**Background**

A supply company outside the EU is adding fenced outdoor substations for workshops and housing. Each needs an oil-immersed distribution transformer that steps 20 kV down to 400 V. Sites are visited seldom, so oil care is the main running cost. The maker is a transformer works.

**Goals**

- 1,000 kVA, 50 Hz, three-phase, Dyn11, impedance 6 % ± 10 %.
- Ratio adjustable by ±5 % in 2.5 % steps, from outside, with the supply off and the oil undisturbed.
- Total loss at full load up to 13 kW; top oil at most 60 K above the air.
- No routine oil care.
- Works cost up to €20,000, at 300 a year.

**Constraints**

- At most 2.1 m long, 1.3 m wide, 2.2 m high and 3.3 t with oil, lifted by crane.
- Plinth anchors: four M16 bolts on 850 × 900 mm.
- Air from −25 to 40 °C.
- Tests to IEC 60076: 50 kV applied, 125 kV impulse, and a short circuit at the 400 V terminals.
- Users' spare bushings must fit: EN 50180, 24 kV 250 A; EN 50386, 1 kV 2,000 A.
- Cables land on M12 studs (20 kV) and on four 14.3 mm holes at 44.45 mm centres (400 V). A conductor may pull sideways with 500 N (20 kV) or 625 N (400 V).
- M12 earth terminal; M27 × 2 thermometer pocket.
- Fault pressure must start to vent before it reaches 35 kPa at the cover, away from the terminals.
- No tool for a single piece above €10,000. Plate and bar are stocked in inch sizes.

The designer's answer:

**Where the oil goes when it warms**

The tank holds 893 litres. Between −25 °C and an average of 87 °C the oil swells by 893 × 0.00075 × 112 = 75 litres. A conservator takes that easily, but its breather needs care. A gas cushion in a rigid tank, sealed at 30 °C, has to take 38 litres by 87 °C. The gas's own warming uses 19 % of the 35 % pressure rise allowed, so the cushion needs about 320 litres. Over the tank's 0.87 m² that is 0.36 m, and the transformer would stand 2.27 m high.

I fill the tank completely and let its walls move. They are pleated into hollow fins, open to the oil and welded shut at their ends, which cool and flex. I estimate 4.6 litres per kPa, or about 8 kPa either way.

**Cooling inside a 1.3 m width**

Bolted radiators fail on width: even 300 mm panels with 100 mm of pipe on both long sides make 637 + 800 = 1,437 mm. The fins start at the wall. There are 28 in front and 11 at each end, 215 mm deep, and 33 at the rear, 290 mm deep. Their faces give 38 m², so 11.5 kW loads them with 300 W/m². With 215 mm fins at the rear too, that load would rise by 14 % and use up the margin I expect under 60 K. The rear sheet is 1.52 mm, the others 1.21 mm.

**Core and turns**

The core has three limbs in line, built from eight widths of grain-oriented strip inside a 220 mm circle. The iron section is 35,675 mm² × 0.96. Eighteen low-voltage turns give 231 / 18 = 12.83 V a turn and 1.69 T. The joints are mitred and step-lapped.

The low-voltage winding is copper foil, 540 × 1 mm, at 1,443 / 540 = 2.7 A/mm². Each turn spans the full height, so no parallel strips have to be transposed. The high-voltage winding is enamelled strip, 3.55 × 1.8 mm, in two halves with an oil duct between them. Its 1,560 turns at the middle tap give 20 kV, and each step is 39 turns.

Twenty millimetres separate the windings, 8 mm of it a paper cylinder. That gap plus a third of both windings' build is a 40 mm leakage path over about 0.56 m of height, which gives roughly 5.9 % impedance.

The windings hold about 176 kg of copper a phase. At 2.4 × 2.7² W/kg that is 9.2 kW; with stray loss and connections I expect 10.4 kW. The core adds about 1.1 kW.

**Holding the coils in a short circuit**

Steel channels clamp the yokes. Their steel studs pass beyond the yokes' ends; through the windows I use resin-glass bands, because steel there would close a shorted turn. Four M16 screws a coil press the windings through densified-wood blocks and laminated-pressboard rings. Wooden wedges back the foil against inward force, and glass tape holds the outer winding.

**Getting 1,443 A through a steel cover**

Copper bars of 63.5 × 9.525 mm carry 2.4 A/mm² to four stems, with foil connectors to keep bar movement off the porcelain. Alternating flux round the stems would heat a mild-steel cover. A stainless cover cures that, but the cost aim decides for a stainless insert of 620 × 130 mm, 7 % of the cover's area.

**One switch for three phases**

Links under a hatch would mean opening the oil. Three separate switches need three shaft seals. One rotor carries three silvered copper rings, each bridging two of its phase's six contacts. Only one spindle passes the cover, with two O-rings. The handle's pin drops into one of five holes.

**Lifting and landing**

At about 3.4 t each of four hooks takes 8.3 kN; I allow 8.4 kN. The cover's edge stands 63.5 mm from the wall, and a sling at 54 mm would rub on it. The hooks therefore hold the slings at 84 mm, and a spreader frame keeps all four upright. A root of 19.05 × 50 mm sees 8,400 × 84 / 7,938 = 89 MPa, where 40 mm of height would see 139 MPa. The root is welded right through, so its weld sees the same 89 MPa. A pad leads the moment into the end collar, whose 7.94 × 80 mm see 8,400 × 84 / 8,469 = 83 MPa. The hooks are S355, so even if two carry the whole load their roots see 178 MPa of a 345 MPa yield, and the S235 collar 167 of 235 MPa.

Core and coils hang from the cover on four M20 rods while they are lowered. Cones on the floor find holes in the core's feet, and four rubber soles take the weight: 19 kN / 10,000 mm² = 1.9 MPa.

**Pressure relief on the gauge**

The relief valve tops the oil gauge, and its hood turns the discharge downward. Its spring's 22 N over the seal's 881 mm² opens it at 25 kPa. The oil column down to the cover adds 5 kPa.

**Making 300 a year**

- Tank and cover: inch plate cut by laser and folded, fin walls pleated from strip, skids and corner posts sawn from stock sections, all welded. The plate parts stay flat or have simple folds, so they need no press tool.
- Porcelains: turned before firing, with the seats ground afterward.
- Low-voltage flags: 1,200 a year justify a gravity die. They have 2° of draft, and stock where the pad is milled.
- Switch base: epoxy, cast under vacuum round its contacts and gland.
- Switch gland and handle: machined from aluminium, since 300 a year do not repay a die.
- Flat pressboard: die-cut, which leaves no charred edge.

Standard fasteners, threaded rod, O-rings, pins, clips and the gauge's foam float are bought.

**Order of assembly**

The tank is welded up. Core feet, bottom yoke and limbs are stacked and clamped, the coils are lowered on, and the top yoke is laid in. The screws press the coils before drying and are drawn up after it. The cover, with bushings and switch fitted, is hung on; leads and bars are joined. The whole is lowered into the tank and closed with 40 M12 bolts. A 6.35 mm bar beside the 8 mm gasket sets its squeeze. Oil goes in under vacuum, and 45 litres are then drawn off so that the fins lie flat.

**Check against the brief**

- 1,000 kVA: to be tested with the temperature rise. Dyn11: met by the coils' connections: a's coil shares its limb with the one from A to B, so a leads A by 30° if both are wound in one sense.
- Ratio and taps: met, 1,560 turns to 18, ±78 (5 %) in steps of 39 (2.5 %).
- Impedance: 5.9 % estimated; to be tested.
- Loss: 11.5 kW estimated; to be tested.
- Top oil: 54 K estimated; to be tested.
- Oil care: there is no breather or conservator; seal life is to be tested.
- Size: met, 1.87 × 1.16 × 1.91 m against 2.1 × 1.3 × 2.2 m.
- Mass: missed, about 3.4 t by calculation against 3.3 t. Before release core, conductors and tank plate must give up at least 0.15 t, as 3.4 t is a rounded figure; the 1.5 kW in hand under the loss limit helps, but using it all would load the fins 13 % more and leave top oil almost no margin. Loss, top oil, impedance and short-circuit forces must then be worked out anew, and the thinner plate for 30 kPa at the cover.
- Crane lift: 89 MPa in a hook's root and weld and 83 MPa in the end collar, by calculation; the welds and the tank's collar are to be tested.
- Anchors, spare bushings, cable holes, earth and thermometer threads: met, with 18 mm holes at 850 × 900 mm; cover holes of 74 mm (EN 50180) and 70 mm (EN 50386); M12 stems and 14.3 mm holes at 44.45 mm; M12 and M27 × 2.
- Temperature range: the fins' flexing is to be tested.
- Voltage tests and short circuit: to be tested.
- Terminal pull: 500 N puts 4.4 MPa into the high-voltage porcelain; the complete terminals are to be tested, the low-voltage ones with 625 N.
- Venting: starts at 30 kPa at the cover by calculation; to be tested.
- Tooling limit and cost: not costed. The stainless insert, mild-steel tank and absence of press tools for plate serve them. Before release the flags' die and the switch base's mould must be priced against €10,000 each, and the whole against €20,000.

The model still lacks the lighter core, conductors and tank plate. These weak spots remain, and the last three wait for the buyer's answer:

- The losses exceed the EU's present limits, so the design cannot be sold there.
- The 45 litres must be pumped back before the tank is opened or vented. A warning at the filler isn't in the model yet and must be added.
- A fault that opens the valve leaves the fins bulged. Would the buyer then replace the tank?
- The tank hooks and the cover's own lugs both need a spreader: slanted slings would rub on the cover's edge or touch the porcelains. Do his crews have one?
- The terminals are bare and rely on the fence, whose gate must stay locked while the 20 kV or the 400 V side is live. He must confirm that lock.

design.py (build123d, millimetres) builds the pieces and their assembly, and ends with product, the parts list, where each made piece names the folder of its shop programs. Its other words: bodies: what moves as one, the first standing still; joins: how the copies of a body hold; joints: a tree, each at 0 in the pose drawn; stops: copies that meet at the end of a range; followers: pushed along until they touch; springs: their two ends; order: each copy with the way it comes from, and how far; show: about six seconds of the product at work; stands: false if it is held, hung or bolted down; mounted: what a wall, door or bench holds; yearly: how many are made in a year; spec: the ratings, loads, sizes and flows of such a product; tools: tool points with their payload; harnesses: wires and cables with their ends, holds and runs, cut to length; fills: oil, gas, sand, potting or vacuum in a vessel, not drawn. Part 1 of 5:

FILE: design.py
"""Sealed oil-immersed distribution transformer, 1000 kVA, 20 / 0.4 kV, Dyn11, ONAN.

Core and coils hang under the cover and stand on the floor of a corrugated tank, whose hollow fins cool the oil and flex as it swells.
By calculation they give 1.1 kW of loss unloaded, 10.4 kW more at full load, and 5.9 % impedance.

Plate and bar have inch stock sizes.
In the names of sizes, L, W, H and T are length, width, height and thickness; D, R and AF diameter, radius and across flats; X, Y and Z places."""

from collections import namedtuple
from math import asin, copysign, cos, degrees, radians, sin, sqrt, tan

from build123d import *


# ---- Rating
HV_VOLTS, LV_VOLTS, HZ = 20000, 400, 50
TOP_TAP = 1.05
LINE_AMPS, COIL_AMPS, LV_AMPS = 28.9, 16.7, 1443

# ---- Holes, threads, edges and seals
CLEARANCE = {4: 4.5, 5: 5.5, 6: 6.6, 8: 9, 10: 11, 12: 13.5, 16: 18, 20: 22}  # ISO 273, medium
COARSE = {4: 0.7, 5: 0.8, 6: 1, 8: 1.25, 10: 1.5, 12: 1.75, 16: 2, 20: 2.5}  # ISO 261 pitches
FINE = 1.5  # pitch of the fittings' threads
RELIEF_W, RELIEF_DEPTH = 2, 0.8  # a thread relief, in pitches
RELIEF = RELIEF_W * FINE
M6_CORE, M6_RUN_OUT = 5, 1.7  # core hole, and its depth under the thread
EDGE, SKIRT_EDGE = 0.5, 0.25  # broken edge, and that of the cover's and the hood's skirt
MOUTH = 0.25  # chamfer beyond an inside thread
DRILL_POINT = 0.3  # its height, in diameters
SQUEEZE = 0.8  # flat rubber is drawn at its free thickness and sits at this share of it
SEAT_GASKET, BUSHING_GASKET = 4, 6  # free thickness of the nitrile under a fitting and under a porcelain
SEAT, BUSHING_SEAT = SEAT_GASKET * SQUEEZE, BUSHING_GASKET * SQUEEZE
CUSHION = 2  # pressboard between porcelain and metal
GASKET_RING = (110, 101, 4)  # round a bushing's gasket: outside, bore, thickness
CORD, SEAL_GROOVE_W, SEAL_GROOVE_DEPTH = 2.5, 3.2, 2  # O-rings on stems and spindles

# ---- Skids and pan
SKID_L, SKID_W, SKID_H, SKID_T = 960, 44.45, 76.2, 6.35
BASE_GAUGE = 850
SKID_HOLE, SKID_HOLE_IN, SKID_HOLE_Y = 18, 23, 450
TANK_X, TANK_Y = 712.5, 318.5  # half sizes over the frame; the fin walls lap on its outside
PAN_BEND = 8
PAN_T, PAN_END_T = 6.35, 7.94
FLOOR = SKID_H + PAN_T
STIFFENER, STIFFENER_TOP = 69.85, 250  # angle inside the pan
STIFFENER_VENTS = (3, 600, 12)  # number, pitch, diameter
STIFFENER_L = 2 * (TANK_X - PAN_END_T)
RAMP_H, RAMP_TIP = 120, 12  # leads the core's feet past the stiffener

# ---- Fin walls
FIN_Z, FIN_H, FIN_DEPTH = 265, 940, 215
FIN_PITCH, FIN_TIP = 45, 3.5
FIN_SHEET, FIN_GAP = 1.21, 6.5  # sheet and oil gap
WALL_LAP = 15  # on the pan and the collar
Wall = namedtuple("Wall", "fins pitch depth sheet margin")
SIDE_WALL = Wall(fins=28, pitch=FIN_PITCH, depth=FIN_DEPTH, sheet=FIN_SHEET, margin=66)
END_WALL = SIDE_WALL._replace(fins=11, margin=54)  # left wall
REAR_WALL = Wall(fins=33, pitch=40, depth=290, sheet=1.52, margin=33)  # at the same stress, each of its fins takes twice as much of the oil's swell
FIN_ROD, FIN_ROD_OVER = 7.938, 6  # ties the fins' tips

# ---- Corner posts, collar and rim
POST, POST_T = 50.8, 4.76  # the angle's leg; its wall
COLLAR_Z, COLLAR_H = FIN_Z + FIN_H, 80
COLLAR_T = 7.94  # the fins' push bends it with 120 MPa when the relief valve opens
MOUTH_X, MOUTH_Y = TANK_X - COLLAR_T, TANK_Y - COLLAR_T
RIM_W, RIM_T = 60, 9.53
RIM_Z = COLLAR_Z + COLLAR_H
RIM_TOP = RIM_Z + RIM_T
STOP, STOP_W, STOP_OUT = 6.35, 31.75, 21.5  # flat bar that the bolts clamp through; it sets the gasket's squeeze
GASKET_W, GASKET_T, GASKET_OUT, GASKET_CORNER = 14, 8, 5, 8

# ---- Hooks, rating plate holder and earth boss
HOOK_X, HOOK_Z, HOOK_T = 690, 1272, 19.05
HOOK_REACH, HOOK_ROOT, HOOK_DROP = 120, 50, 54  # the throat lies outside the cover's edge
HOOK_THROAT, HOOK_SECTION = 28, 22
HOOK_BACK_R, HOOK_THROAT_R, HOOK_TIP_R, HOOK_HEEL_R = 30, 13, 10, 5
HOOK_PAD_L, HOOK_PAD_T, HOOK_PAD_H = 100, 12.7, 70
HOLDER_Z, HOLDER_H, HOLDER_T = 1114, 104, 1.9
HOLDER_OFF, HOLDER_LEG, HOLDER_BEND = 8, 24, 2
HOLDER_FINS, HOLDER_SLOT = 4, (56, 18)
EARTH_X, EARTH_Z = 645, 157
EARTH_D, EARTH_L, EARTH_THREAD = 28.575, 25, 12
EARTH_DEPTH, EARTH_CORE, EARTH_RUN_OUT = 17, 10.2, 3
BOND_X, BOND_Y, BOND_Z = -53, 300, 1242  # two more bosses, on the cover and the rear collar
BOND_W, BOND_T, BOND_FOILS, BOND_OFF = 40, 4, 10, 6  # the strap between them bears 26 kA for 0.7 s; its gap to the cover's edge

# ---- Drain valve; lengths count from the pan's end
DRAIN_Z, DRAIN_D = 112, 50.8
DRAIN_BARREL, DRAIN_SHOULDER, DRAIN_END = 20, 30, 70
DRAIN_CAP_FOOT, DRAIN_CAP_D, DRAIN_CAP_TAPER = 44.45, 38.1, 16
DRAIN_CAP_AF, FLATS_L = 32, 10
DRAIN_SPIGOT, DRAIN_FOOT = 38, -16
DRAIN_BORE, DRAIN_SEAT, SEAT_BEVEL = 18, -11, 1
DRAIN_ROOM_D, DRAIN_ROOM = 28, 3  # round the cone
DRAIN_GLAND_D, DRAIN_GLAND, DRAIN_SEAL_Z = 23, 17, 7  # the smooth bore in which the spindle's O-ring runs
DRAIN_THREAD, DRAIN_THREAD_Z, DRAIN_MOUTH, DRAIN_LIFT = 26, DRAIN_GLAND + RELIEF, 42, 6
DRAIN_CAP_THREAD, DRAIN_CAP_DEPTH, DRAIN_CAP_ROOF = 33, 13, 3
DRAIN_GASKET = 4
DRAIN_CAP_L = DRAIN_END - DRAIN_SHOULDER - DRAIN_GASKET * SQUEEZE
CONE_D, CONE_L, CONE_LAND = 22, 3.5, 2  # the spindle's head
SPOUT_Z, SPOUT_END = 30, 66
SPOUT_D, SPOUT_BORE, SPOUT_AF = 16, 10, 14
SPOUT_NECK, SPOUT_ROOM = 17, 20
HOSE_D, HOSE_L, BARB_D, BARB_L = 12.7, 15, 13.8, 5  # tail for a half-inch hose
PORT_Z, PORT_D = -2.5, 8
CIRCLIP_T, CIRCLIP_GROOVE = 1.2, 27.2  # DIN 472 26 x 1.2
CIRCLIP_Z = SPOUT_Z + DRAIN_LIFT

# ---- Cover; the heights of its fittings count from its top face, the deck
COVER_X, COVER_Y, COVER_T = 776, 382, 6.35
COVER_SKIRT, COVER_BEND, COVER_GAP = 30, 8, 0.3
COVER_UNDER = RIM_TOP + STOP
DECK = COVER_UNDER + COVER_T
BOLTS_ALONG, BOLT_PITCH_X = 15, 106
BOLTS_ACROSS, BOLT_PITCH_Y = 7, 116
BOLT_HOLE = 14
BOLT_X, BOLT_Y = (BOLTS_ALONG - 1) * BOLT_PITCH_X / 2, (BOLTS_ACROSS - 1) * BOLT_PITCH_Y / 2
LUG_X = 590
LUG_W, LUG_H, LUG_T = 66, 85, 12.7
LUG_CORNER, LUG_ROUND = 17, 8
LUG_EYE, LUG_EYE_Z = 27, 50
RIB_X, RIB_L, RIB_H, RIB_T = 340, 600, 38, 12.7
RIB_SNIPE = (45, 12, 30)  # length, toe, radius
RIB_VENTS = (2, 300, 20)  # number, pitch, diameter

# ---- HV bushings, 24 kV 250 A to EN 50180: cover hole 74, four M10 studs on 123, M12 stem
HV_PITCH, HV_Y, HV_HOLE = 435, 170, 74
HV_STUD_CIRCLE, HV_STUD_L, HV_STUD_HOLE = 123, 75, 10.2
HV_BODY_D, HV_TOP = 82, 447
HV_SHEDS, HV_SHED_D, HV_SHED_Z, HV_SHED_PITCH = 4, 166, 120, 91  # heights are those of the drip edges
HV_SHED_RIM, HV_SHED_UNDERCUT, HV_SHED_RISE = 8, 9, 29
HV_FLANGE_D, HV_FLANGE_TOP = 110, 39
HV_TAIL_D, HV_TAIL, HV_BORE = 70, -75, 40
HV_THROAT_D, HV_THROAT_L, HV_THROAT_CONE = 20, 25, 12  # the bore narrows under the cap
HV_SLOT_W, HV_SLOT_H = 17.5, 22  # two flats in the bore hold the stem's key
KEY_L, KEY_W, KEY_H, KEY_CORNER, KEY_BORE = 34.925, 15.875, 20, 3, 12.8
KEY_TOP = HV_TOP - HV_THROAT_L - CUSHION
HV_STEM, HV_THREAD, HV_TIP = 12.7, 12, 530
HV_STEM_FOOT, HV_STEM_HOLE, HV_LUG_Z = -114, 13, -95
HV_SLEEVE_D, HV_SLEEVE_L = 37, 150
HV_CAP_D, HV_CAP_H, HV_CAP_SKIRT, HV_CAP_FLAT = 53, 23, 13, 28
HV_CAP_GAP = 0.8  # between its skirt and the porcelain's ground top
HV_CAP_Z = HV_TOP + HV_CAP_GAP
HV_CAP_GASKET = (46, 22, 2)  # outside, bore, thickness
HV_CAP_ROOM_D, HV_CAP_ROOM, HV_SEAL_Z = 15, 9.5, 13.7  # air gathers in the cap, under the stem's O-ring
BLEED, BLEED_Y, BLEED_Z = 5, 25, 6.5  # M5, in a flat at the cap's rear
HV_SHANK = (HV_TAIL - 1, HV_CAP_Z + HV_CAP_H - 6)  # the plain length between the stem's threads
HV_GASKET = (96, 76)  # the studs' nuts go four fifths of a turn past snug
HV_RING_R, HV_RING_T, HV_RING_LOBE = (46, 64), 6.35, 13  # the clamp ring, in two layers
HV_RING_GAP = 1  # each layer is split
RING_PAD_R, RING_PAD_T = 54, 1
HV_RING_Z = HV_FLANGE_TOP + RING_PAD_T * SQUEEZE
TAG_L, TAG_W, TAG_T = 40, 24, 1.9
TAG_CORNER, TAG_TURN = 10, 147

# ---- LV bushings, 1 kV 2000 A to EN 50386: cover hole 70, stem M42 x 3
LV_PITCH, LV_Y, LV_HOLE = 163, -235, 70
LV_STEM, LV_STEM_PITCH, LV_STEM_TOP = 42, 3, 182
LV_INSERT = (620, 130, 20)  # non-magnetic plate let into the cover: length, width, corner
LV_FOOT_D, LV_FOOT_H = 110, 28
LV_WAIST_D, LV_WAIST_Z = 77, 48
LV_SHED_D, LV_SHED_Z, LV_SHED_RIM = 94, 52, 8
LV_HEAD_D, LV_HEAD_Z, LV_TOP = 71, 66, 101
LV_SPIGOT_D, LV_SPIGOT_L = 66, 22
LV_GASKET_D, LV_BORE = 90, 45
LV_SEAL_BORE, LV_SEAL_CORD, LV_SEAL_ROOM = 41, 5, 50  # an O-ring, stretched on the stem and squeezed by a fifth in a ground bore
LV_SEAL_Z, LV_SEAL_H, LV_SEAL_LEAD = 88, 6.5, (1, 3)  # the bore's floor, the height under the cap, and the lead-in's width and depth
LV_CAP_D, LV_CAP_H = 63, 6
LV_CAP_SPIGOT, LV_CAP_BORE, LV_CAP_PAD = 49.7, 42.3, 1
LV_CAP_Z = LV_TOP + LV_CAP_PAD * SQUEEZE
LV_NUT_AF, LV_NUT_H = 53.975, 14
LV_INNER_D, LV_INNER_H, LV_INNER_FLOOR = 100, 32, 15
LV_COLLAR_D, LV_COLLAR_H = 63.5, 14
LV_COLLAR_TOP = -COVER_T - LV_INNER_H - 2 * CUSHION
PALM_T, PALM_HOLES, PALM_FOOT = 19.05, -90, -116

# ---- LV terminal flags; heights count from the barrel's foot
FLAG_Z = 124
BARREL_D, BARREL_H = 54, 71
FLAG_W, FLAG_T, FLAG_CORNER, FLAG_BLEND = 90, 18, 5, 2
FLAG_HOLE, FLAG_HOLE_PITCH = 14.288, 44.45  # NEMA four-hole pad: 9/16 inch holes at 1 3/4
PAD_Z, PAD_FOOT = BARREL_H + FLAG_W / 2 - 2, BARREL_H + 4
EAR_T, EAR_REACH, EAR_CORNER = 24, 49, 8
EAR_FOOT, EAR_H = 4, 56
PINCH_X, PINCH_Z = -37, (14, 42)
FLAG_SOCKET = LV_STEM_TOP - FLAG_Z + RELIEF_W * LV_STEM_PITCH + 1
FLAG_DRAFT, FLAG_STOCK = 2, 1.5  # of the casting
SLIT, SLIT_SAW, SLIT_END = 3, 80, (-58, 31)  # width, the saw's diameter and where its centre stops

# ---- Core
STEPS = [(215, 46), (205, 79), (190, 110), (175, 133), (155, 156), (130, 177), (100, 196), (65, 210)]  # strip width, stack depth
LAMINATION = 0.27  # 0.9 W/kg at 1.7 T
CORE_LAP, LAP_STEPS = 10, 6  # the mitre moves by so much, in so many sheets
LIMB_PITCH, WINDOW_H = 440, 620
YOKE_H, CORE_Y = STEPS[0][0], STEPS[-1][1] / 2
FOOT_L, FOOT_W, FOOT_T = 460, 101.6, 19.05
SOLE_W, SOLE_T, SOLE_Y = 50, 12, 70  # four rubber soles carry the 19 kN of core and coils
FOOT_Z = FLOOR + SOLE_T * SQUEEZE
FOOT_TOP = FOOT_Z + FOOT_T
BOARD = 3  # pressboard between core and frame, and between the phases
LOW_YOKE_Z = FOOT_TOP + BOARD + YOKE_H / 2
TOP_YOKE_Z = LOW_YOKE_Z + WINDOW_H + YOKE_H
YOKE_TOP = TOP_YOKE_Z + YOKE_H / 2
LOCATOR_Y, LOCATOR_D, LOCATOR_H = 205, 22.225, 28
LOCATOR_CONE, LOCATOR_TAPER = 15, 7
LOCATOR_HOLE, LOCATOR_SINK = 25, 36

# ---- Core frame
CLAMP_L, CLAMP_W, CLAMP_T = 1380, 63.5, 6.35
LOW_CLAMP_H, TOP_CLAMP_H = 177.8, 152.4
CLAMP_Y = CORE_Y + BOARD
YOKE_STUD_X, YOKE_STUD_L = 575, 305
YOKE_BOARD_L, YOKE_BOARD_HOLE = 1200, 20.5
ROD_Y, END_TIE_X, TIE_ROD_L = 145, 650, 780  # each tie rod takes 8 kN from the pressure screws
GUSSET_W, GUSSET_SNIPE, GUSSET_PITCH = 50, 10, 60  # a pair in each clamp, astride each tie rod
HANGER, HANGER_L = 20, 185  # their nuts are set to the tank's measured depth before tanking; the soles take up the rest
HANGER_BOSS_D, HANGER_BOSS_H, HANGER_GRIP = 44.45, 36, 32
BAND_X, BAND_W, BAND_T = 140, 50, 1.5
STRAP_X, STRAP_Y = -300, 69
STRAP_W, STRAP_T, STRAP_BEND = 25, 0.46, 1
STRAP_DROP, STRAP_END = 60, 14

# ---- Coils: radii from the limb outward, with an oil duct between each two
DUCT, COIL_DUCT = 6, 5  # beside the barrier, and within a winding
STICKS, STICK_W, MAT_PAPER = 24, 8, 0.3  # a duct is a ladder mat: pressboard sticks, glued on paper
CORE_TUBE_R, CORE_TUBE_FLAT = (111, 113), 5.3  # it drops over the limb with 1 of play, and is flattened under the start bar
WEDGE_STEP, WEDGE_LAND = 5, 2  # a wedge stands beside this packet, in each quarter of the limb
LV_BUILD, LV_CROSSOVER = 20, 80  # foil and paper of all turns; the width between the bars where the foil crosses its duct
LV_R = (125.5, 125.5 + LV_BUILD + COIL_DUCT)
LV_DUCT_R, LV_STICK_W = LV_R[0] + LV_BUILD / 3, 7  # the duct lies where the leakage field is still weak
BARRIER_R = (LV_R[1] + DUCT, 164.5)
HV_BUILD = 14.8  # strip and paper of one half
HV_INNER_R = (BARRIER_R[1] + DUCT, BARRIER_R[1] + DUCT + HV_BUILD)  # 20 from the foil and its bars, for the 50 kV test
HV_OUTER_R = (HV_INNER_R[1] + COIL_DUCT, HV_INNER_R[1] + COIL_DUCT + HV_BUILD)
BANDAGE_R = (HV_OUTER_R[1], HV_OUTER_R[1] + BAND_T)
LV_H, HV_H = 560, 520
FOIL_MARGIN = 10  # at each end the paper overhangs the foil, and an edge strip takes the spacers' load
LV_TURNS, FOIL_T = 18, 1  # 12.83 V a turn, 1.69 T in the limb's iron at a stacking factor of 0.96
HV_STRIP = (3.55, 1.8)  # bare; the enamel adds 0.12
HV_HALF_TURNS, HV_LAYERS = 819, 6
HV_TAPS = (39, 78)  # of each half, in turns from the break between the two: 1560 are in circuit at the middle position
LAYER_PAPER, LAYER_SHEETS = 0.12, (3, 7)  # graded from the end where two layers join to the open one, which bears 3.5 kV in service and 21 kV at the impulse
HV_MARGIN = 6.5  # a pressboard edge strip at both ends of each layer

# ---- What presses the coils
BLOCK_L, BLOCK_W, BLOCK_X = 60, 50, 70
BLOCK_H = YOKE_H + 2 * BOARD - LOW_CLAMP_H  # the end rings lie one board off the yokes
BEAM_X, BEAM_L, BEAM_H = 612, 340, BLOCK_H - BOARD
SHIM_W = 38  # it passes between a tie rod and a yoke band
END_RING_R, END_RING_T, END_RING_GAP = 222, 19, 76
SPACERS, SPACER_W, SPACER_H = 8, 20, (WINDOW_H - LV_H) / 2 - BOARD - END_RING_T
SPACER_R = (CORE_TUBE_R[1] + 2, BARRIER_R[1] + 1.5, HV_OUTER_R[1] + 4.5)  # inner end, step, outer end
PHASE_BARRIER_W = 250
PRESS_SCREW, PRESS_SCREW_L, PRESS_Y = 16, 180, 130.5  # four a coil, with 9 of travel; 17 N m give each 5.3 kN, and the spacers 2.5 MPa
PRESS_BOSS_D, PRESS_BOSS_H, PRESS_BOSS_BEVEL = 31.75, 40, 3
CUP_D, CUP_H, CUP_SEAT_D, CUP_FLOOR = 44.45, 10, 17, 8
UPPER_BLOCK_H = 25
LOW_RING_Z = FOOT_TOP + LOW_CLAMP_H + BLOCK_H
LV_Z = LOW_RING_Z + END_RING_T + SPACER_H
HV_Z = LV_Z + (LV_H - HV_H) / 2
TOP_RING_Z = LV_Z + LV_H + SPACER_H
RING_TOP = TOP_RING_Z + END_RING_T
CUP_Z = RING_TOP + UPPER_BLOCK_H
TOP_CLAMP_Z = RING_TOP + BLOCK_H
CLAMP_TOP = TOP_CLAMP_Z + TOP_CLAMP_H
TIE_SLEEVE_R = (8.1, 11.1)
TIE_SLEEVE_L = TOP_CLAMP_Z - FOOT_TOP - LOW_CLAMP_H

# ---- LV bars and their cleats
BAR_W, BAR_T, BAR_BEND = 63.5, 9.525, 12  # 2.4 A/mm2
BAR_HOLE, BAR_HOLE_PITCH = CLEARANCE[12], 32
START_R = CORE_TUBE_R[1] - CORE_TUBE_FLAT + MAT_PAPER
FINISH_R = START_R + BAR_T + LV_BUILD  # the finish bar's edges stay within the foil's outside
PACKER_T, BINDING_W, BINDING_Y = 10, 30, -176
TONGUE_W, TONGUE_TOP = 74, TOP_CLAMP_Z - 2  # the core tube goes on up between start bar and limb
CLAMP_BOARD_L, CLAMP_BOARD_W = 100, 70  # and a board lies between the bar's knee and the clamp
FINISH_KNEE = 952
START_KNEE = FINISH_KNEE + BAR_T + PACKER_T
LINK_Y, STAR_Y = LV_Y + PALM_T / 2, LV_Y - PALM_T / 2  # the links' front and the star bar's back
LINK_Z, STAR_Z, PALM_Z = 1105, 1010, DECK + PALM_HOLES
FLEX_FOILS, FLEX_OFFSET = 25, 2 * BAR_T
FLEX_BEND, FLEX_END, FLEX_SHIFT = 15, 30, 4
BRACE_X, BRACE_W, BRACE_LIP = 320, 50, 13
BRACE_CAP_T, BRACE_PLAY = 20, 0.5
BRACE_STUD_L, BRACE_STUD_HOLE = 190, 12.1  # set through the clamp's web and welded
BRACE_Z, BRACE_H = (LINK_Z + STAR_Z) / 2, LINK_Z - STAR_Z + BAR_W + 2 * BRACE_LIP
BRACE_BACK, BRACE_FRONT = -CLAMP_Y - CLAMP_W, STAR_Y - BAR_T

# ---- Cleats and saddles of the HV leads
CLEAT_L, CLEAT_T, CLEAT_H = 1380, 28, 40
CLEAT_Y, CLEAT_Z = 243, TOP_CLAMP_Z + TOP_CLAMP_H / 2
CLEAT_POST_X, CLEAT_POST_D = END_TIE_X, 30
CLEAT_POST_L = CLEAT_Y - CLEAT_T - CLAMP_Y - CLAMP_T
CLEAT_BOLT_L = 180
TAP_BUNDLE, LINE_LEAD = 14.5, 6.5  # the grooves that grip them
LINE_OFFSET = 110  # of a coil's start and finish from its limb
LACE_HOLE, LACE_IN = 8, 10
SADDLE_XS, SADDLE_W, SADDLE_H = (-200, 510), 40, 48
SADDLE_GROOVE, SADDLE_LACE_Z = 15.5, 30

# ---- Off-circuit tap changer: gland and cap
TAP_X, TAP_Y = 190, 0
TAP_NECK, TAP_NECK_TOP = 60, 61
TAP_NUT_AF, TAP_NUT_H = 69.85, 16
TAP_CAP_D, TAP_CAP_Z, TAP_CAP_H = 66, 54, 45
TAP_CAP_WELL, TAP_CAP_ROOF, TAP_CAP_GASKET = 30, 2, 2
TAP_CAP_SEAT = TAP_NECK_TOP + TAP_CAP_GASKET * SQUEEZE - TAP_CAP_Z

# ---- Its base and contacts; bare live metal has 50 of oil or creepage to earth and to the next phase, for 125 kV
TAP_SHOULDER_D, TAP_GASKET_D = 68, 82  # the nut draws the shoulder hard against the cover
TAP_FLANGE_D, TAP_FLANGE_T = 101, 9
TAP_FLANGE_TOP = -COVER_T - SEAT
TAP_KEY_R, TAP_KEY, TAP_KEY_L, TAP_KEY_HOLE = 45.5, 6.35, 17, 6.6
TAP_SPIGOT_D, TAP_SPIGOT_FOOT, TAP_THRUST_Z = 48, -30, -21
TAP_WELL_D, TAP_SPIGOT_ROUND = 37, 2.5  # the spigot's rounded rim lies wholly in the epoxy
TAP_BASE_TOP, TAP_BASE_FOOT = TAP_FLANGE_TOP - TAP_FLANGE_T, -59
TAP_FLANGE_Z = TAP_FLANGE_TOP - TAP_FLANGE_T / 2
TAP_VENTS, TAP_VENT_D, TAP_VENT_R = 2, 4, 14  # up from the roof of the base's bore, and out through the flange
TAP_VENT_RISE, TAP_VENT_RUN = TAP_FLANGE_Z + TAP_VENT_D / 2 + 1 - TAP_THRUST_Z, TAP_FLANGE_D / 2 - TAP_VENT_R - EDGE
TAP_BASE_R, TAP_BASE_CROWN, TAP_BASE_RIM, TAP_BASE_BORE = 101, 41, 23, 32
TAP_RIB = (24, 8, 14)  # between two phases: length, width, height
TAPS, TAP_STEP = 5, 13
TAP_SWING = (TAPS - 1) * TAP_STEP / 2
TAP_SECTORS = (210, 90, 330)  # left, middle and right coil
CONTACT_R, CONTACT_D = 85, 12
CONTACT_L, CONTACT_SHANK = 27, 17  # free, and cast in
CONTACT_DEPTH = 13  # of its M6 hole
BRIDGE_D, BRIDGE_WALL, BRIDGE_H, BRIDGE_Z = 40, 2.5, 14, -67.5
BRIDGE_R = CONTACT_R * cos(radians(TAP_STEP / 2)) - sqrt(((BRIDGE_D + CONTACT_D) / 2) ** 2 - (CONTACT_R * sin(radians(TAP_STEP / 2))) ** 2)
BRIDGE_STROKE, BRIDGE_PLAY, BRIDGE_ROOM = 3, 2, 5  # its pocket is wider and longer by the last two: the ring floats, and finds its own seat on two contacts

# ---- Its earth strap, from a flat on the gland's flange to a stud under the cover, between two phases
GLAND_FLAT, GLAND_SCREW, GLAND_SCREW_L, GLAND_CORE = 49, 5, 10, 4.2
GLAND_STUD, GLAND_STUD_L, GLAND_STUD_R, GLAND_STUD_HOLE = 6, 16, 120, 8
GLAND_STRAP_W, GLAND_STRAP_T, GLAND_STRAP_BEND = 16, 1.21, 1.25
GLAND_STRAP_DROP, GLAND_STRAP_END = 13.5, 8

# ---- Its rotor, spindle and handle
ROTOR_R, ROTOR_HUB, ROTOR_WEB, ROTOR_BORE_Z = 69, 30, 6, -38
ROTOR_END_PLAY, ROTOR_BEVEL = 0.5, 2  # the bevel on the hub keeps the vents open
ROTOR_FLOOR, ROTOR_TOP = BRIDGE_Z - BRIDGE_H / 2, BRIDGE_Z + BRIDGE_H / 2 - 1
SOCKET_R, SOCKET_W = (46, 56), 14
PLUNGER_D, PLUNGER_L = 6, 30
PLUNGER_HEAD_D, PLUNGER_HEAD, PLUNGER_CROWN = 10, 3.5, 1
PLUNGER_TIP = BRIDGE_R + BRIDGE_D / 2 - BRIDGE_WALL
SPINDLE_D, SPINDLE_BAR = 16, 15.875  # the bores, and the ground bar that runs in them
SPINDLE_AF, SPINDLE_PLAY, SPINDLE_FLATS_Z = 10, 0.1, TAP_NECK_TOP + 3
SPINDLE_PIN, SPINDLE_PIN_L, SPINDLE_PIN_Z = 4, 26, -30
SPINDLE_DEPTH = 12  # of its M6 hole
SPINDLE_SEALS = (10, 30)
SPINDLE_LEAD = (1, 3, 2)  # the O-rings' lead-in at both mouths of the gland, 18 degrees to ISO 3601-2: width, depth, blend into the bore
GROOVE_D, CLIP_GROOVE_W = 12, 1.35  # for the O-rings and a DIN 6799 clip
HANDLE_D, HANDLE_H, HANDLE_LIFT = 52, 18, 10
HANDLE_HUB, HANDLE_TAIL, HANDLE_TIP, HANDLE_BLEND = 28, 12, 21, 5.5
HANDLE_WELL_D, HANDLE_WELL = 20.5, 9
CLIP_ROOM = (24, 3.2)  # diameter, depth
LEVER_T, LEVER_EYE, LEVER_PLAY = 6.35, 34, 0.4
LEVER_PIN, LEVER_PIN_L, LEVER_HOLE = 3, 24, 3.2
LEVER_Y, LEVER_Z = -20, HANDLE_H - LEVER_T / 2  # its pivot in the handle
SPINDLE_FOOT, SPINDLE_TOP = ROTOR_BORE_Z + 1, TAP_NECK_TOP + HANDLE_H + HANDLE_LIFT
TAP_CAP_ROOM = TAP_NECK_TOP + HANDLE_H + 0.5 - TAP_CAP_Z
INDEX_R, INDEX_PIN, INDEX_PIN_L, INDEX_REACH = 22.5, 4, 22, 14
INDEX_SEAT = INDEX_PIN - 0.03  # press fit: 0.03 to 0.04 tight on the m6 pin; the hole is plugged for plating
INDEX_SEAT_DEPTH = INDEX_PIN_L - INDEX_REACH + 1
INDEX_HOLE, INDEX_DEPTH = INDEX_PIN + 0.1, INDEX_REACH + 1
ARC_W, ARC_DEPTH = INDEX_PIN + 0.2, INDEX_REACH - HANDLE_LIFT + 0.5
TICK_R, TICK_W, TICK_DEPTH = (22, 25.5), 1.2, 0.3

# ---- Oil gauge
GAUGE_X, GAUGE_Y, GAUGE_TURN = 682, -260, 26
GAUGE_BOSS_D, GAUGE_BOSS_H = 82.55, 14
GAUGE_FOOT = GAUGE_BOSS_H + SEAT
GAUGE_COLLAR_D, GAUGE_COLLAR_H, GAUGE_COLLAR_RIM = 69.85, 12, 5
GAUGE_AF, GAUGE_GASKET_D = 65, 64
GAUGE_D, GAUGE_TOP = 50.8, 543
WINDOW_Z, WINDOW, WINDOW_R = 466, (28, 28), 4

# ---- Its inside
GAUGE_HOLE, GAUGE_BORE = 40, 38.1
GAUGE_THREAD, GAUGE_PITCH = 48, 2
GLASS_D, GLASS_BORE, GLASS_L = 42, 36, 69
GLASS_STEP, GLASS_SEAL = 448, 4  # the three seals give 2.4 in all, twice what the stack can stray
GLASS_Z = GLASS_STEP + GLASS_SEAL * SQUEEZE
GUIDE_D, GUIDE_T, GUIDE_BORE = 43.2, 3, 4.3  # clamped under the glass, between two of its seals
GUIDE_SEAT = GLASS_STEP - GUIDE_T - GLASS_SEAL * SQUEEZE
GUIDE_PORTS = (11.5, 5, 11.5)  # radius, number, diameter; they pass as much as the relief valve's seat
FLOAT_D, FLOAT_L, FLOAT_RISE = 28, 130, 36
FLOAT_STEM, FLOAT_GRIP = 4, 30
FLOAT_SPACER = (8, 4.3, 15)  # keeps the risen float off the ports: outside, bore, length
FLOAT_TOP = GLASS_STEP - GUIDE_T - FLOAT_RISE - FLOAT_SPACER[2]
INDICATOR_D, INDICATOR_L = 30, 36
INDICATOR_WALL, INDICATOR_FLOOR = 1.5, 2
INDICATOR_HUB_D, INDICATOR_HUB = 9, 12
INDICATOR_PORTS = (9, 6, 7.5)  # radius, number, diameter
FLOAT_STEM_L = GLASS_STEP + INDICATOR_HUB - FLOAT_TOP + FLOAT_GRIP

# ---- Relief valve, on the gauge; its head screws off whole, and its seat is the filler
VALVE_D, VALVE_BAND = 60, 553
HOOD_Z, HOOD_D, HOOD_H, HOOD_CROWN = 556, 68, 40, 9
HOOD_TOP = HOOD_Z + HOOD_H
HOOD_WALL, HOOD_ROOF, HOOD_SCREW_PITCH = 1.5, 3, 38
VALVE_FOOT = GLASS_Z + GLASS_L + GLASS_SEAL * SQUEEZE
VALVE_AF, VALVE_THREAD, VALVE_BORE, VALVE_SEAT = 55, 45, 25, 564
VALVE_DISC_D, VALVE_DISC_T, VALVE_LIFT = 41, 4, 6
VALVE_SHOULDER_D, VALVE_STEM, VALVE_TIP = 13, 8, 606
VALVE_EYE, VALVE_EYE_T, VALVE_EYE_Z = 4, 4, 602  # for the pull ring
VALVE_RING, VALVE_CORD = 32, 1.5  # O-ring of 50 Shore A, which the spring presses into its groove
VALVE_GROOVE_R, VALVE_GROOVE_DEPTH = (VALVE_RING / 2, VALVE_RING / 2 + 2), 1.3
BONNET_D, BONNET_THREAD, BONNET_DEPTH, BONNET_ROOF = 53.975, 48, 14, 6
BONNET_H, BONNET_CEILING = HOOD_TOP - HOOD_ROOF - VALVE_BAND, HOOD_TOP - HOOD_ROOF - BONNET_ROOF
VENTS, VENT_D, VENT_Z = 6, 12, 16.5  # they also drain the seat
VALVE_SPRING_Z = VALVE_SEAT + VALVE_DISC_T

# ---- Thermometer pocket, for a thermometer with an M27 x 2 gland
POCKET_X, POCKET_Y = -652, -260
POCKET_D, POCKET_H, POCKET_BEVEL = 50.8, 22, 6
POCKET_NECK_D, POCKET_TOP, POCKET_CAP_H = 31.75, 36, 20
POCKET_THREAD, POCKET_PITCH, POCKET_DEPTH = 27, 2, 24
POCKET_PLUG_L, POCKET_GASKET = 16, 2
POCKET_CAP_Z = POCKET_TOP + POCKET_GASKET * SQUEEZE
WELL_D, WELL_L, WELL_SEAT = 22.225, 130, 4  # 120 of it stand in the oil
WELL_BORE, WELL_DEPTH = 16, 122
WELL_HOLE = 32  # in the cover, round the well's weld

# ---- Springs: wire, outside, active coils, free length
CONTACT_SPRING = (1, 8.8, 7, 23.5)
HANDLE_SPRING = (1.1, 19.5, 3, 26)
RELIEF_SPRING = (1.3, 17, 4, 32.5)
CONTACT_SPRING_L = PLUNGER_TIP - PLUNGER_HEAD - SOCKET_R[1]

UP = (Align.CENTER, Align.CENTER, Align.MIN)
DOWN = (Align.CENTER, Align.CENTER, Align.MAX)


def row(count, pitch):
    """Evenly spaced places about 0."""
    return [(k - (count - 1) / 2) * pitch for k in range(count)]


LIMB_XS, HV_XS, LV_XS = row(3, LIMB_PITCH), row(3, HV_PITCH), row(4, LV_PITCH)  # LV from the left: a, b, c, n
TIE_XS = [-END_TIE_X, *row(2, LIMB_PITCH), END_TIE_X]
GUSSET_XS = [x + dx for x in TIE_XS for dx in row(2, GUSSET_PITCH)]
PRESS_XS = [x + dx for x in LIMB_XS for dx in (-BLOCK_X, BLOCK_X)]
TIE_HOLES, HANGER_HOLES = [(x, ROD_Y, CLEARANCE[16]) for x in TIE_XS], [(x, ROD_Y, CLEARANCE[HANGER]) for x in (-LUG_X, LUG_X)]
PRESS_HOLES = [(x, PRESS_Y, CLEARANCE[PRESS_SCREW]) for x in PRESS_XS]
STUD_HOLES = [(x, 0, CLEARANCE[20]) for x in (-YOKE_STUD_X, YOKE_STUD_X)]
BRACE_HOLES = [(x, BRACE_Z - CLEAT_Z, BRACE_STUD_HOLE) for x in (-BRACE_X, BRACE_X)]
# A clamp's height, the holes (x, y, diameter) of its lower and upper flange, and those (x, z from the middle, diameter) of its web
LOWER_CLAMP = LOW_CLAMP_H, [(x, ROD_Y, CLEARANCE[16]) for x in (-LIMB_PITCH, LIMB_PITCH)], TIE_HOLES, STUD_HOLES
UPPER_LV_CLAMP = TOP_CLAMP_H, TIE_HOLES + PRESS_HOLES, [*HANGER_HOLES, *PRESS_HOLES, (-STRAP_X, ROD_Y, CLEARANCE[8])], [*STUD_HOLES, *BRACE_HOLES]
UPPER_HV_CLAMP = TOP_CLAMP_H, TIE_HOLES + PRESS_HOLES, HANGER_HOLES + PRESS_HOLES, [*STUD_HOLES, *[(x, 0, CLEARANCE[10]) for x in (-CLEAT_POST_X, CLEAT_POST_X)]]
# A lead bar's radius in the coil, the height of its knee, its front face and the height of its lap
START_BAR, FINISH_BAR = (START_R, START_KNEE, LINK_Y + BAR_T, LINK_Z), (FINISH_R, FINISH_KNEE, STAR_Y - 2 * BAR_T, STAR_Z)
LINK_LAPS, STAR_LAPS = list(zip(LIMB_XS, LV_XS)), [*LIMB_XS, LV_XS[3]]
STUD_ANGLES = row(4, 90)
STICK_ANGLES = [90 + a for a in row(STICKS - 2, 360 / STICKS)]  # in and under the foil, the bars stand in for two sticks
HOOD_SCREWS = [(x, 0) for x in row(2, HOOD_SCREW_PITCH)]
CLEAT_GROOVES = [(x + dx, d) for x in LIMB_XS for dx, d in ((-LINE_OFFSET, LINE_LEAD), (0, TAP_BUNDLE), (LINE_OFFSET, LINE_LEAD))]
LACE_XS = [x - LINE_OFFSET / 2 for x in row(5, 2 * LINE_OFFSET)]
COVER_BOLTS = [(x, y) for x in row(BOLTS_ALONG, BOLT_PITCH_X) for y in row(BOLTS_ACROSS, BOLT_PITCH_Y) if abs(x) == BOLT_X or abs(y) == BOLT_Y]
FLAG_HOLES = [(x, PAD_Z + z) for x in row(2, FLAG_HOLE_PITCH) for z in row(2, FLAG_HOLE_PITCH)]
CONTACT_ANGLES = [sector + a for sector in TAP_SECTORS for a in row(TAPS + 1, TAP_STEP)]
CONTACT_SEATS = [Rot(0, 0, a) * Pos(CONTACT_R, 0, TAP_BASE_FOOT) for a in CONTACT_ANGLES]


def outline(corners, plane=Plane.XZ):
    """A sketch through corners (u, v); a third number rounds that corner."""
    with BuildSketch(plane) as sketch:
        with BuildLine():
            Polyline([c[:2] for c in corners], close=True)
        make_face()
        for u, v, radius in (c for c in corners if len(c) == 3):
            fillet(sketch.vertices().sort_by_distance((u, v, 0))[0], radius)
    return sketch.sketch


def channel(height, width, wall, plane):
    """A channel's section, its back on the upright axis."""
    return outline([(0, 0), (width, 0), (width, wall), (wall, wall), (wall, height - wall), (width, height - wall), (width, height), (0, height)], plane)


def angle_section(leg, wall, plane):
    """An equal angle's section, its heel at the origin."""
    return outline([(0, 0), (leg, 0), (leg, wall), (wall, wall), (wall, leg), (0, leg)], plane)


def ring(outside, bore, height):
    with BuildPart() as part:
        with BuildSketch():
            Circle(outside / 2)
            Circle(bore / 2, mode=Mode.SUBTRACT)
        extrude(amount=height)
    return part.part


def sleeve(radii, height):
    return ring(2 * radii[1], 2 * radii[0], height)


def coil_spring(sizes, fitted):
    wire, outside = sizes[:2]
    return ring(outside, outside - 2 * wire, fitted)


def slab(length, width, height, holes=(), hole=0):
    with BuildPart() as part:
        with BuildSketch():
            Rectangle(length, width)
            if holes:
                with Locations(*holes):
                    Circle(hole / 2, mode=Mode.SUBTRACT)
        extrude(amount=height)
    return part.part


def rod(d, length, edge=EDGE, align=UP):
    with BuildPart() as part:
        Cylinder(d / 2, length, align=align)
        if edge:
            chamfer(part.edges().filter_by(GeomType.CIRCLE), edge)
    return part.part


def turned(corners):
    """A round piece through corners (r, z)."""
    with BuildPart() as part:
        revolve(outline(corners), Axis.Z)
    return part.part


def male(d, pitch, shoulder, tip, bevel=45):
    """Corners (r, z) of an outside thread, from the relief at its shoulder to its chamfered tip."""
    step, root = copysign(pitch, tip - shoulder), d / 2 - RELIEF_DEPTH * pitch
    return [(root, shoulder), (root, shoulder + RELIEF_W * step), (d / 2, shoulder + RELIEF_W * step), (d / 2, tip - RELIEF_DEPTH * step * tan(radians(bevel))), (root, tip)]


def female(d, pitch, floor, mouth):
    """Corners (r, z) of an inside thread, from the relief at its floor to its chamfered mouth."""
    way, clear = copysign(1, mouth - floor), d / 2 + MOUTH
    return [(clear, floor), (clear, floor + way * RELIEF_W * pitch), (d / 2, floor + way * RELIEF_W * pitch), (d / 2, mouth - way * MOUTH), (clear, mouth)]


def boss(outside, thread, height, edge):
    """Threaded through; it is welded on by its lower face."""
    r, bore = outside / 2, thread / 2
    return turned([(bore, 0), (r, 0), (r, height - edge), (r - edge, height), (bore + MOUTH, height), (bore, height - MOUTH)])


def drilled(d, depth):
    """A blind hole from z = 0 downward, with the drill's point."""
    return turned([(0, 0), (d / 2, 0), (d / 2, -depth), (0, -depth - DRILL_POINT * d)])


def tapped(depth, m=6, core=M6_CORE, run_out=M6_RUN_OUT):
    """A blind hole from z = 0 downward: countersink, thread, and the core hole under it."""
    r, floor = m / 2, depth + run_out
    return turned([(0, 0), (r + MOUTH, 0), (r, -MOUTH), (r, -depth), (core / 2, -depth), (core / 2, -floor), (0, -floor - DRILL_POINT * core)])


# ======== Standard parts
HEXAGONS = {5: (8, 3.5, 4.7), 6: (10, 4, 5.2), 8: (13, 5.3, 6.8), 10: (16, 6.4, 8.4), 12: (18, 7.5, 10.8), 16: (24, 10, 14.8), 20: (30, 12.5, 18)}  # flats, head, nut
WASHERS = {6: (6.4, 12, 1.6), 8: (8.4, 16, 1.6), 10: (10.5, 20, 2), 12: (13, 24, 2.5), 16: (17, 30, 3), 20: (21, 37, 3)}
NUT_H = {m: sizes[2] for m, sizes in HEXAGONS.items()}
WASHER_T = {m: sizes[2] for m, sizes in WASHERS.items()}
SPRING_WASHERS = {5: (5.1, 9.2, 1.2), 6: (6.1, 11.8, 1.6), 8: (8.1, 14.8, 2), 10: (10.2, 18.1, 2.2), 12: (12.2, 21.1, 2.5), 16: (16.2, 27.4, 3.5)}  # DIN 127 B, pressed flat
LOCK_T = {m: sizes[2] for m, sizes in SPRING_WASHERS.items()}
NYLON_COLLAR = (15, 12.8, 3)  # ISO 7040 M10: foot, top, height
CONICAL_D, CONICAL_T = 29, 3  # DIN 6796 M12, pressed flat
HANDLE_WASHER_D = 25
SEALING_RING = (9, 5.2, 1)  # DIN 7603 A, for M5: outside, bore, thickness
BUTTON_HEAD = (7.6, 2.2, 2.5)  # ISO 7380 M4: diameter, height, key
BUSH_D, BUSH_L, BUSH_FLANGE_D, BUSH_FLANGE_T = 10, 10, 15, 1
PULL_RING_D, PULL_RING_W, PULL_RING_T = 25, 2, 2.8
E_CLIP_D, E_CLIP_GAP, E_CLIP_T = 23, 10.2, 1.3  # DIN 6799, size 12
STUD_FLANGE_D, STUD_FLANGE_T, STUD_NECK = 7.5, 1, 2  # ISO 13918 PT M6
TERMINAL_T = 1  # the tongue of a ring terminal


def hexagon(flats, height, bore=0):
    """With its corners chamfered at 30 degrees."""
    corner, land, r, lead = flats / sqrt(3), flats / 2 - 0.1, bore / 2, MOUTH if bore else 0
    bevel = (corner + 0.1 - land) / sqrt(3)
    with BuildPart() as part:
        with BuildSketch():
            RegularPolygon(corner, 6)
        extrude(amount=height)
        mouths = [(r, height - lead), (r, lead)] if bore else []
        revolve(outline([(r + lead, 0), (land, 0), (corner + 0.1, bevel), (corner + 0.1, height - bevel), (land, height), (r + lead, height), *mouths]), Axis.Z, mode=Mode.INTERSECT)
    return part.part


def make_bolt(m, length):
    with BuildPart() as part:
        add(hexagon(*HEXAGONS[m][:2]))
        Cylinder(m / 2, length, align=DOWN)
        chamfer(part.edges().sort_by(Axis.Z)[0], 0.6)
    return part.part


def make_nut(m):
    return hexagon(HEXAGONS[m][0], NUT_H[m], m)


def make_nylon_nut():
    foot, top, height = NYLON_COLLAR
    with BuildPart() as part:
        add(make_nut(10))
        with Locations((0, 0, NUT_H[10])):
            Cone(foot / 2, top / 2, height, align=UP)
            Cylinder(10 / 2, height, align=UP, mode=Mode.SUBTRACT)
    return part.part


def make_thin_nut(m):
    return hexagon(HEXAGONS[m][0], m / 2, m)


def make_washer(m):
    bore, outside, thickness = WASHERS[m]
    return ring(outside, bore, thickness)


def make_large_washer(m, outside):
    bore, _, thickness = WASHERS[m]
    return ring(outside, bore, thickness)


def make_conical_washer():
    return ring(CONICAL_D, WASHERS[12][0], CONICAL_T)


def make_sealing_ring():
    return ring(*SEALING_RING)


def make_button_screw(m, length):
    d, height, key = BUTTON_HEAD
    with BuildPart() as part:
        revolve(outline([(0, -length), (m / 2 - EDGE, -length), (m / 2, EDGE - length), (m / 2, 0), (d / 2, 0), (d / 2, 0.35), (d / 3.2, height, 2), (0, height)]), Axis.Z)
        with BuildSketch(Plane.XY.offset(height)):
            RegularPolygon(key / sqrt(3), 6)
        extrude(amount=-0.7 * height, mode=Mode.SUBTRACT)
    return part.part


def make_flanged_bush():
    bore, r, flange, foot = VALVE_STEM / 2, BUSH_D / 2, BUSH_FLANGE_D / 2, BUSH_FLANGE_T - BUSH_L
    return turned([(bore, foot), (r - EDGE, foot), (r, foot + 0.8), (r, 0), (flange, 0), (flange, BUSH_FLANGE_T), (bore, BUSH_FLANGE_T)])


def make_pull_ring():
    # Its two turns are drawn as one
    with BuildPart() as part:
        with BuildSketch(Plane.XZ), Locations(((PULL_RING_D - PULL_RING_W) / 2, 0)):
            RectangleRounded(PULL_RING_W, PULL_RING_T, EDGE)
        revolve(axis=Axis.Z)
    return part.part


def make_float_spacer():
    return ring(*FLOAT_SPACER)

def make_spring_washer(m):
    bore, outside, thickness = SPRING_WASHERS[m]
    with BuildPart() as part:
        add(ring(outside, bore, thickness))
        with Locations((outside / 2, 0, thickness / 2)):
            Box(outside / 2, 0.4, 4 * thickness, rotation=(30, 0, 0), mode=Mode.SUBTRACT)
    return part.part


def make_stud(m, length):
    return rod(m, length, 0.6, DOWN)


def make_weld_stud(m, length):
    return rod(m, length, 0.6)


def make_flanged_stud(m, length):
    with BuildPart() as part:
        Cylinder(STUD_FLANGE_D / 2, STUD_FLANGE_T, align=UP)
        Cylinder(m / 2, length, align=UP)
        chamfer(part.edges().sort_by(Axis.Z)[-1], 0.6)
    return part.part


def make_pin(d, length):
    return rod(d, length)


def make_o_ring(bore, cord):
    with BuildPart() as part:
        Torus((bore + cord) / 2, cord / 2)
    return part.part


def make_e_clip():
    with BuildPart() as part:
        with BuildSketch():
            Circle(E_CLIP_D / 2)
            Circle(GROOVE_D / 2, mode=Mode.SUBTRACT)
            Rectangle(E_CLIP_D, E_CLIP_GAP, align=(Align.MIN, Align.CENTER), mode=Mode.SUBTRACT)
        extrude(amount=E_CLIP_T)
    return part.part


def make_circlip():
    outer, lug, back, eye, gap = CIRCLIP_GROOVE / 2, 4.7, 2.8, 2, 5.3
    reach = outer - lug + eye
    turn = degrees(asin((gap / 2 + eye) / reach))
    with BuildPart() as part:
        with BuildSketch():
            Circle(outer)
            with Locations((0, -0.2 * back)):
                Circle(outer - 0.8 * back, mode=Mode.SUBTRACT)
            with PolarLocations(outer, 2, -90 - turn, 4 * turn):
                RectangleRounded(2 * lug, 2 * eye, 1)
            with PolarLocations(reach, 2, -90 - turn, 4 * turn):
                Circle(eye / 2, mode=Mode.SUBTRACT)
            Circle(outer, mode=Mode.INTERSECT)
            Rectangle(gap, 2 * outer, align=(Align.CENTER, Align.MAX), mode=Mode.SUBTRACT)
        extrude(amount=CIRCLIP_T)
    return part.part


# ======== Tank
def make_skid():
    with BuildPart() as part:
        extrude(channel(SKID_H, SKID_W, SKID_T, Plane.XZ), amount=SKID_L / 2, both=True)
        chamfer(part.faces().filter_by(Axis.Y).edges(), EDGE)
        with Locations(*[(SKID_HOLE_IN, y, SKID_H) for y in (-SKID_HOLE_Y, SKID_HOLE_Y)]):
            Hole(SKID_HOLE / 2)  # M16 foundation bolts
    return part.part


def pan_section(inset):
    y, top, bend = TANK_Y - inset, FIN_Z - SKID_H, PAN_BEND + PAN_T - inset
    return outline([(-y, top), (-y, inset, bend), (y, inset, bend), (y, top)], Plane.YZ)


def make_pan():
    with BuildPart() as part:
        extrude(pan_section(0), amount=TANK_X, both=True)
        chamfer(part.faces().filter_by(Axis.X).edges() - part.edges().group_by(Axis.Z)[-1], EDGE)
        extrude(pan_section(PAN_T), amount=TANK_X, both=True, mode=Mode.SUBTRACT)
    return part.part


def make_pan_end():
    with BuildPart() as part:
        extrude(pan_section(PAN_T), amount=PAN_END_T / 2, both=True)
    return part.part


def make_drain_end():
    with BuildPart() as part:
        add(make_pan_end())
        with BuildSketch(Plane.YZ), Locations((0, DRAIN_Z - SKID_H)):
            Circle(DRAIN_SPIGOT / 2 + 0.25)
        extrude(amount=PAN_END_T, both=True, mode=Mode.SUBTRACT)
    return part.part


def make_pan_stiffener():
    """Its toe is welded to the pan's side, which takes the fin wall's push under pressure. The heel is at the origin."""
    count, pitch, vent = STIFFENER_VENTS
    with BuildPart() as part:
        extrude(angle_section(STIFFENER, PAN_T, Plane.YZ), amount=STIFFENER_L / 2, both=True)
        with Locations((0, 0, STIFFENER / 2)), GridLocations(pitch, 0, count, 1):
            Cylinder(vent / 2, 2 * PAN_T, rotation=(90, 0, 0), mode=Mode.SUBTRACT)  # no air stays under it
    return part.part


def make_foot_guide():
    """Stands on a stiffener; a foot that is lowered askew slides down its slope."""
    with BuildPart() as part:
        extrude(outline([(0, 0), (STIFFENER, 0), (STIFFENER, RAMP_H, RAMP_TIP / 2), (STIFFENER - RAMP_TIP, RAMP_H, RAMP_TIP / 2)], Plane.YZ), amount=PAN_T / 2, both=True)
    return part.part


def make_corner_post():
    with BuildPart() as part:
        extrude(angle_section(POST, POST_T, Plane.XY), amount=FIN_H)
    return part.part


def fin_span(wall, count=None):
    """Across so many of a wall's fins, or all of them."""
    return ((count or wall.fins) - 1) * wall.pitch + FIN_GAP + 2 * wall.sheet


def fin_wall(wall):
    """Pleated sheet: hollow fins toward +y, open to the oil and welded shut at top and bottom."""
    with BuildPart() as fin:  # its ends are square, not pinched to a seam
        Box(fin_span(wall, 1), wall.depth, FIN_H, align=(Align.CENTER, Align.MIN, Align.CENTER))
        fillet(fin.edges().filter_by(Axis.Z).group_by(Axis.Y)[-1], FIN_TIP)
    with BuildPart() as oil:
        Box(FIN_GAP, wall.depth - wall.sheet, FIN_H - 2 * wall.sheet, align=(Align.CENTER, Align.MIN, Align.CENTER))
        fillet(oil.edges().filter_by(Axis.Z).group_by(Axis.Y)[-1], FIN_TIP - wall.sheet)
    with BuildPart() as part:
        Box(fin_span(wall) + 2 * wall.margin, wall.sheet, FIN_H + 2 * WALL_LAP, align=(Align.CENTER, Align.MIN, Align.CENTER))
        with GridLocations(wall.pitch, 0, wall.fins, 1):
            add(fin.part)
            add(oil.part, mode=Mode.SUBTRACT)
    return part.part


def make_side_fin_wall():
    return fin_wall(SIDE_WALL)


def make_rear_fin_wall():
    return fin_wall(REAR_WALL)


def make_end_fin_wall():
    return fin_wall(END_WALL)


def fin_rod(wall):
    return rod(FIN_ROD, fin_span(wall) + 2 * FIN_ROD_OVER, 0, Align.CENTER)


def make_side_fin_rod():
    return fin_rod(SIDE_WALL)


def make_rear_fin_rod():
    return fin_rod(REAR_WALL)


def make_end_fin_rod():
    return fin_rod(END_WALL)


def make_side_collar():
    with BuildPart() as part:
        Box(2 * TANK_X, COLLAR_T, COLLAR_H, align=UP)
        chamfer(part.edges().filter_by(Axis.Z).group_by(Axis.Y)[-1], EDGE)  # the tank's corners
    return part.part


def make_end_collar():
    return slab(2 * MOUTH_Y, COLLAR_T, COLLAR_H)


def side_strip(out, width, thickness):
    """One long side of a bolted frame that begins so far outside the tank's mouth."""
    holes = [(x, BOLT_Y - MOUTH_Y - out - width / 2) for x in row(BOLTS_ALONG, BOLT_PITCH_X)]
    return slab(2 * (MOUTH_X + out + width), width, thickness, holes, BOLT_HOLE)


def end_strip(out, width, thickness):
    holes = [(y, BOLT_X - MOUTH_X - out - width / 2) for y in row(BOLTS_ACROSS - 2, BOLT_PITCH_Y)]
    return slab(2 * (MOUTH_Y + out), width, thickness, holes, BOLT_HOLE)


def make_side_rim():
    return side_strip(0, RIM_W, RIM_T)


def make_end_rim():
    return end_strip(0, RIM_W, RIM_T)


def make_side_stop():
    return side_strip(STOP_OUT, STOP_W, STOP)


def make_end_stop():
    return end_strip(STOP_OUT, STOP_W, STOP)


def make_cover_gasket():
    length, width = 2 * (MOUTH_X + GASKET_OUT), 2 * (MOUTH_Y + GASKET_OUT)
    with BuildPart() as part:
        with BuildSketch():
            RectangleRounded(length + 2 * GASKET_W, width + 2 * GASKET_W, GASKET_W + GASKET_CORNER)
            RectangleRounded(length, width, GASKET_CORNER, mode=Mode.SUBTRACT)
        extrude(amount=GASKET_T)
    return part.part


def make_tank_hook():
    """Takes an upright sling from below, clear of the cover's edge; the four lift the whole transformer, from a spreader only. Its root is welded right through."""
    near, far = HOOK_REACH - HOOK_SECTION - HOOK_THROAT, HOOK_REACH - HOOK_SECTION
    with BuildPart() as part:
        section = outline([(0, 0), (0, -HOOK_ROOT), (near, -HOOK_ROOT, HOOK_HEEL_R), (near, -HOOK_SECTION, HOOK_THROAT_R), (far, -HOOK_SECTION, HOOK_THROAT_R),
                           (far, -HOOK_DROP, HOOK_TIP_R), (HOOK_REACH, -HOOK_DROP, HOOK_TIP_R), (HOOK_REACH, 0, HOOK_BACK_R)], Plane.YZ)
        extrude(section, amount=HOOK_T / 2, both=True)
    return part.part


def make_hook_pad():
    """Inside the collar, it leads a hook's pull into the tank's corner."""
    return slab(HOOK_PAD_L, HOOK_PAD_T, HOOK_PAD_H)
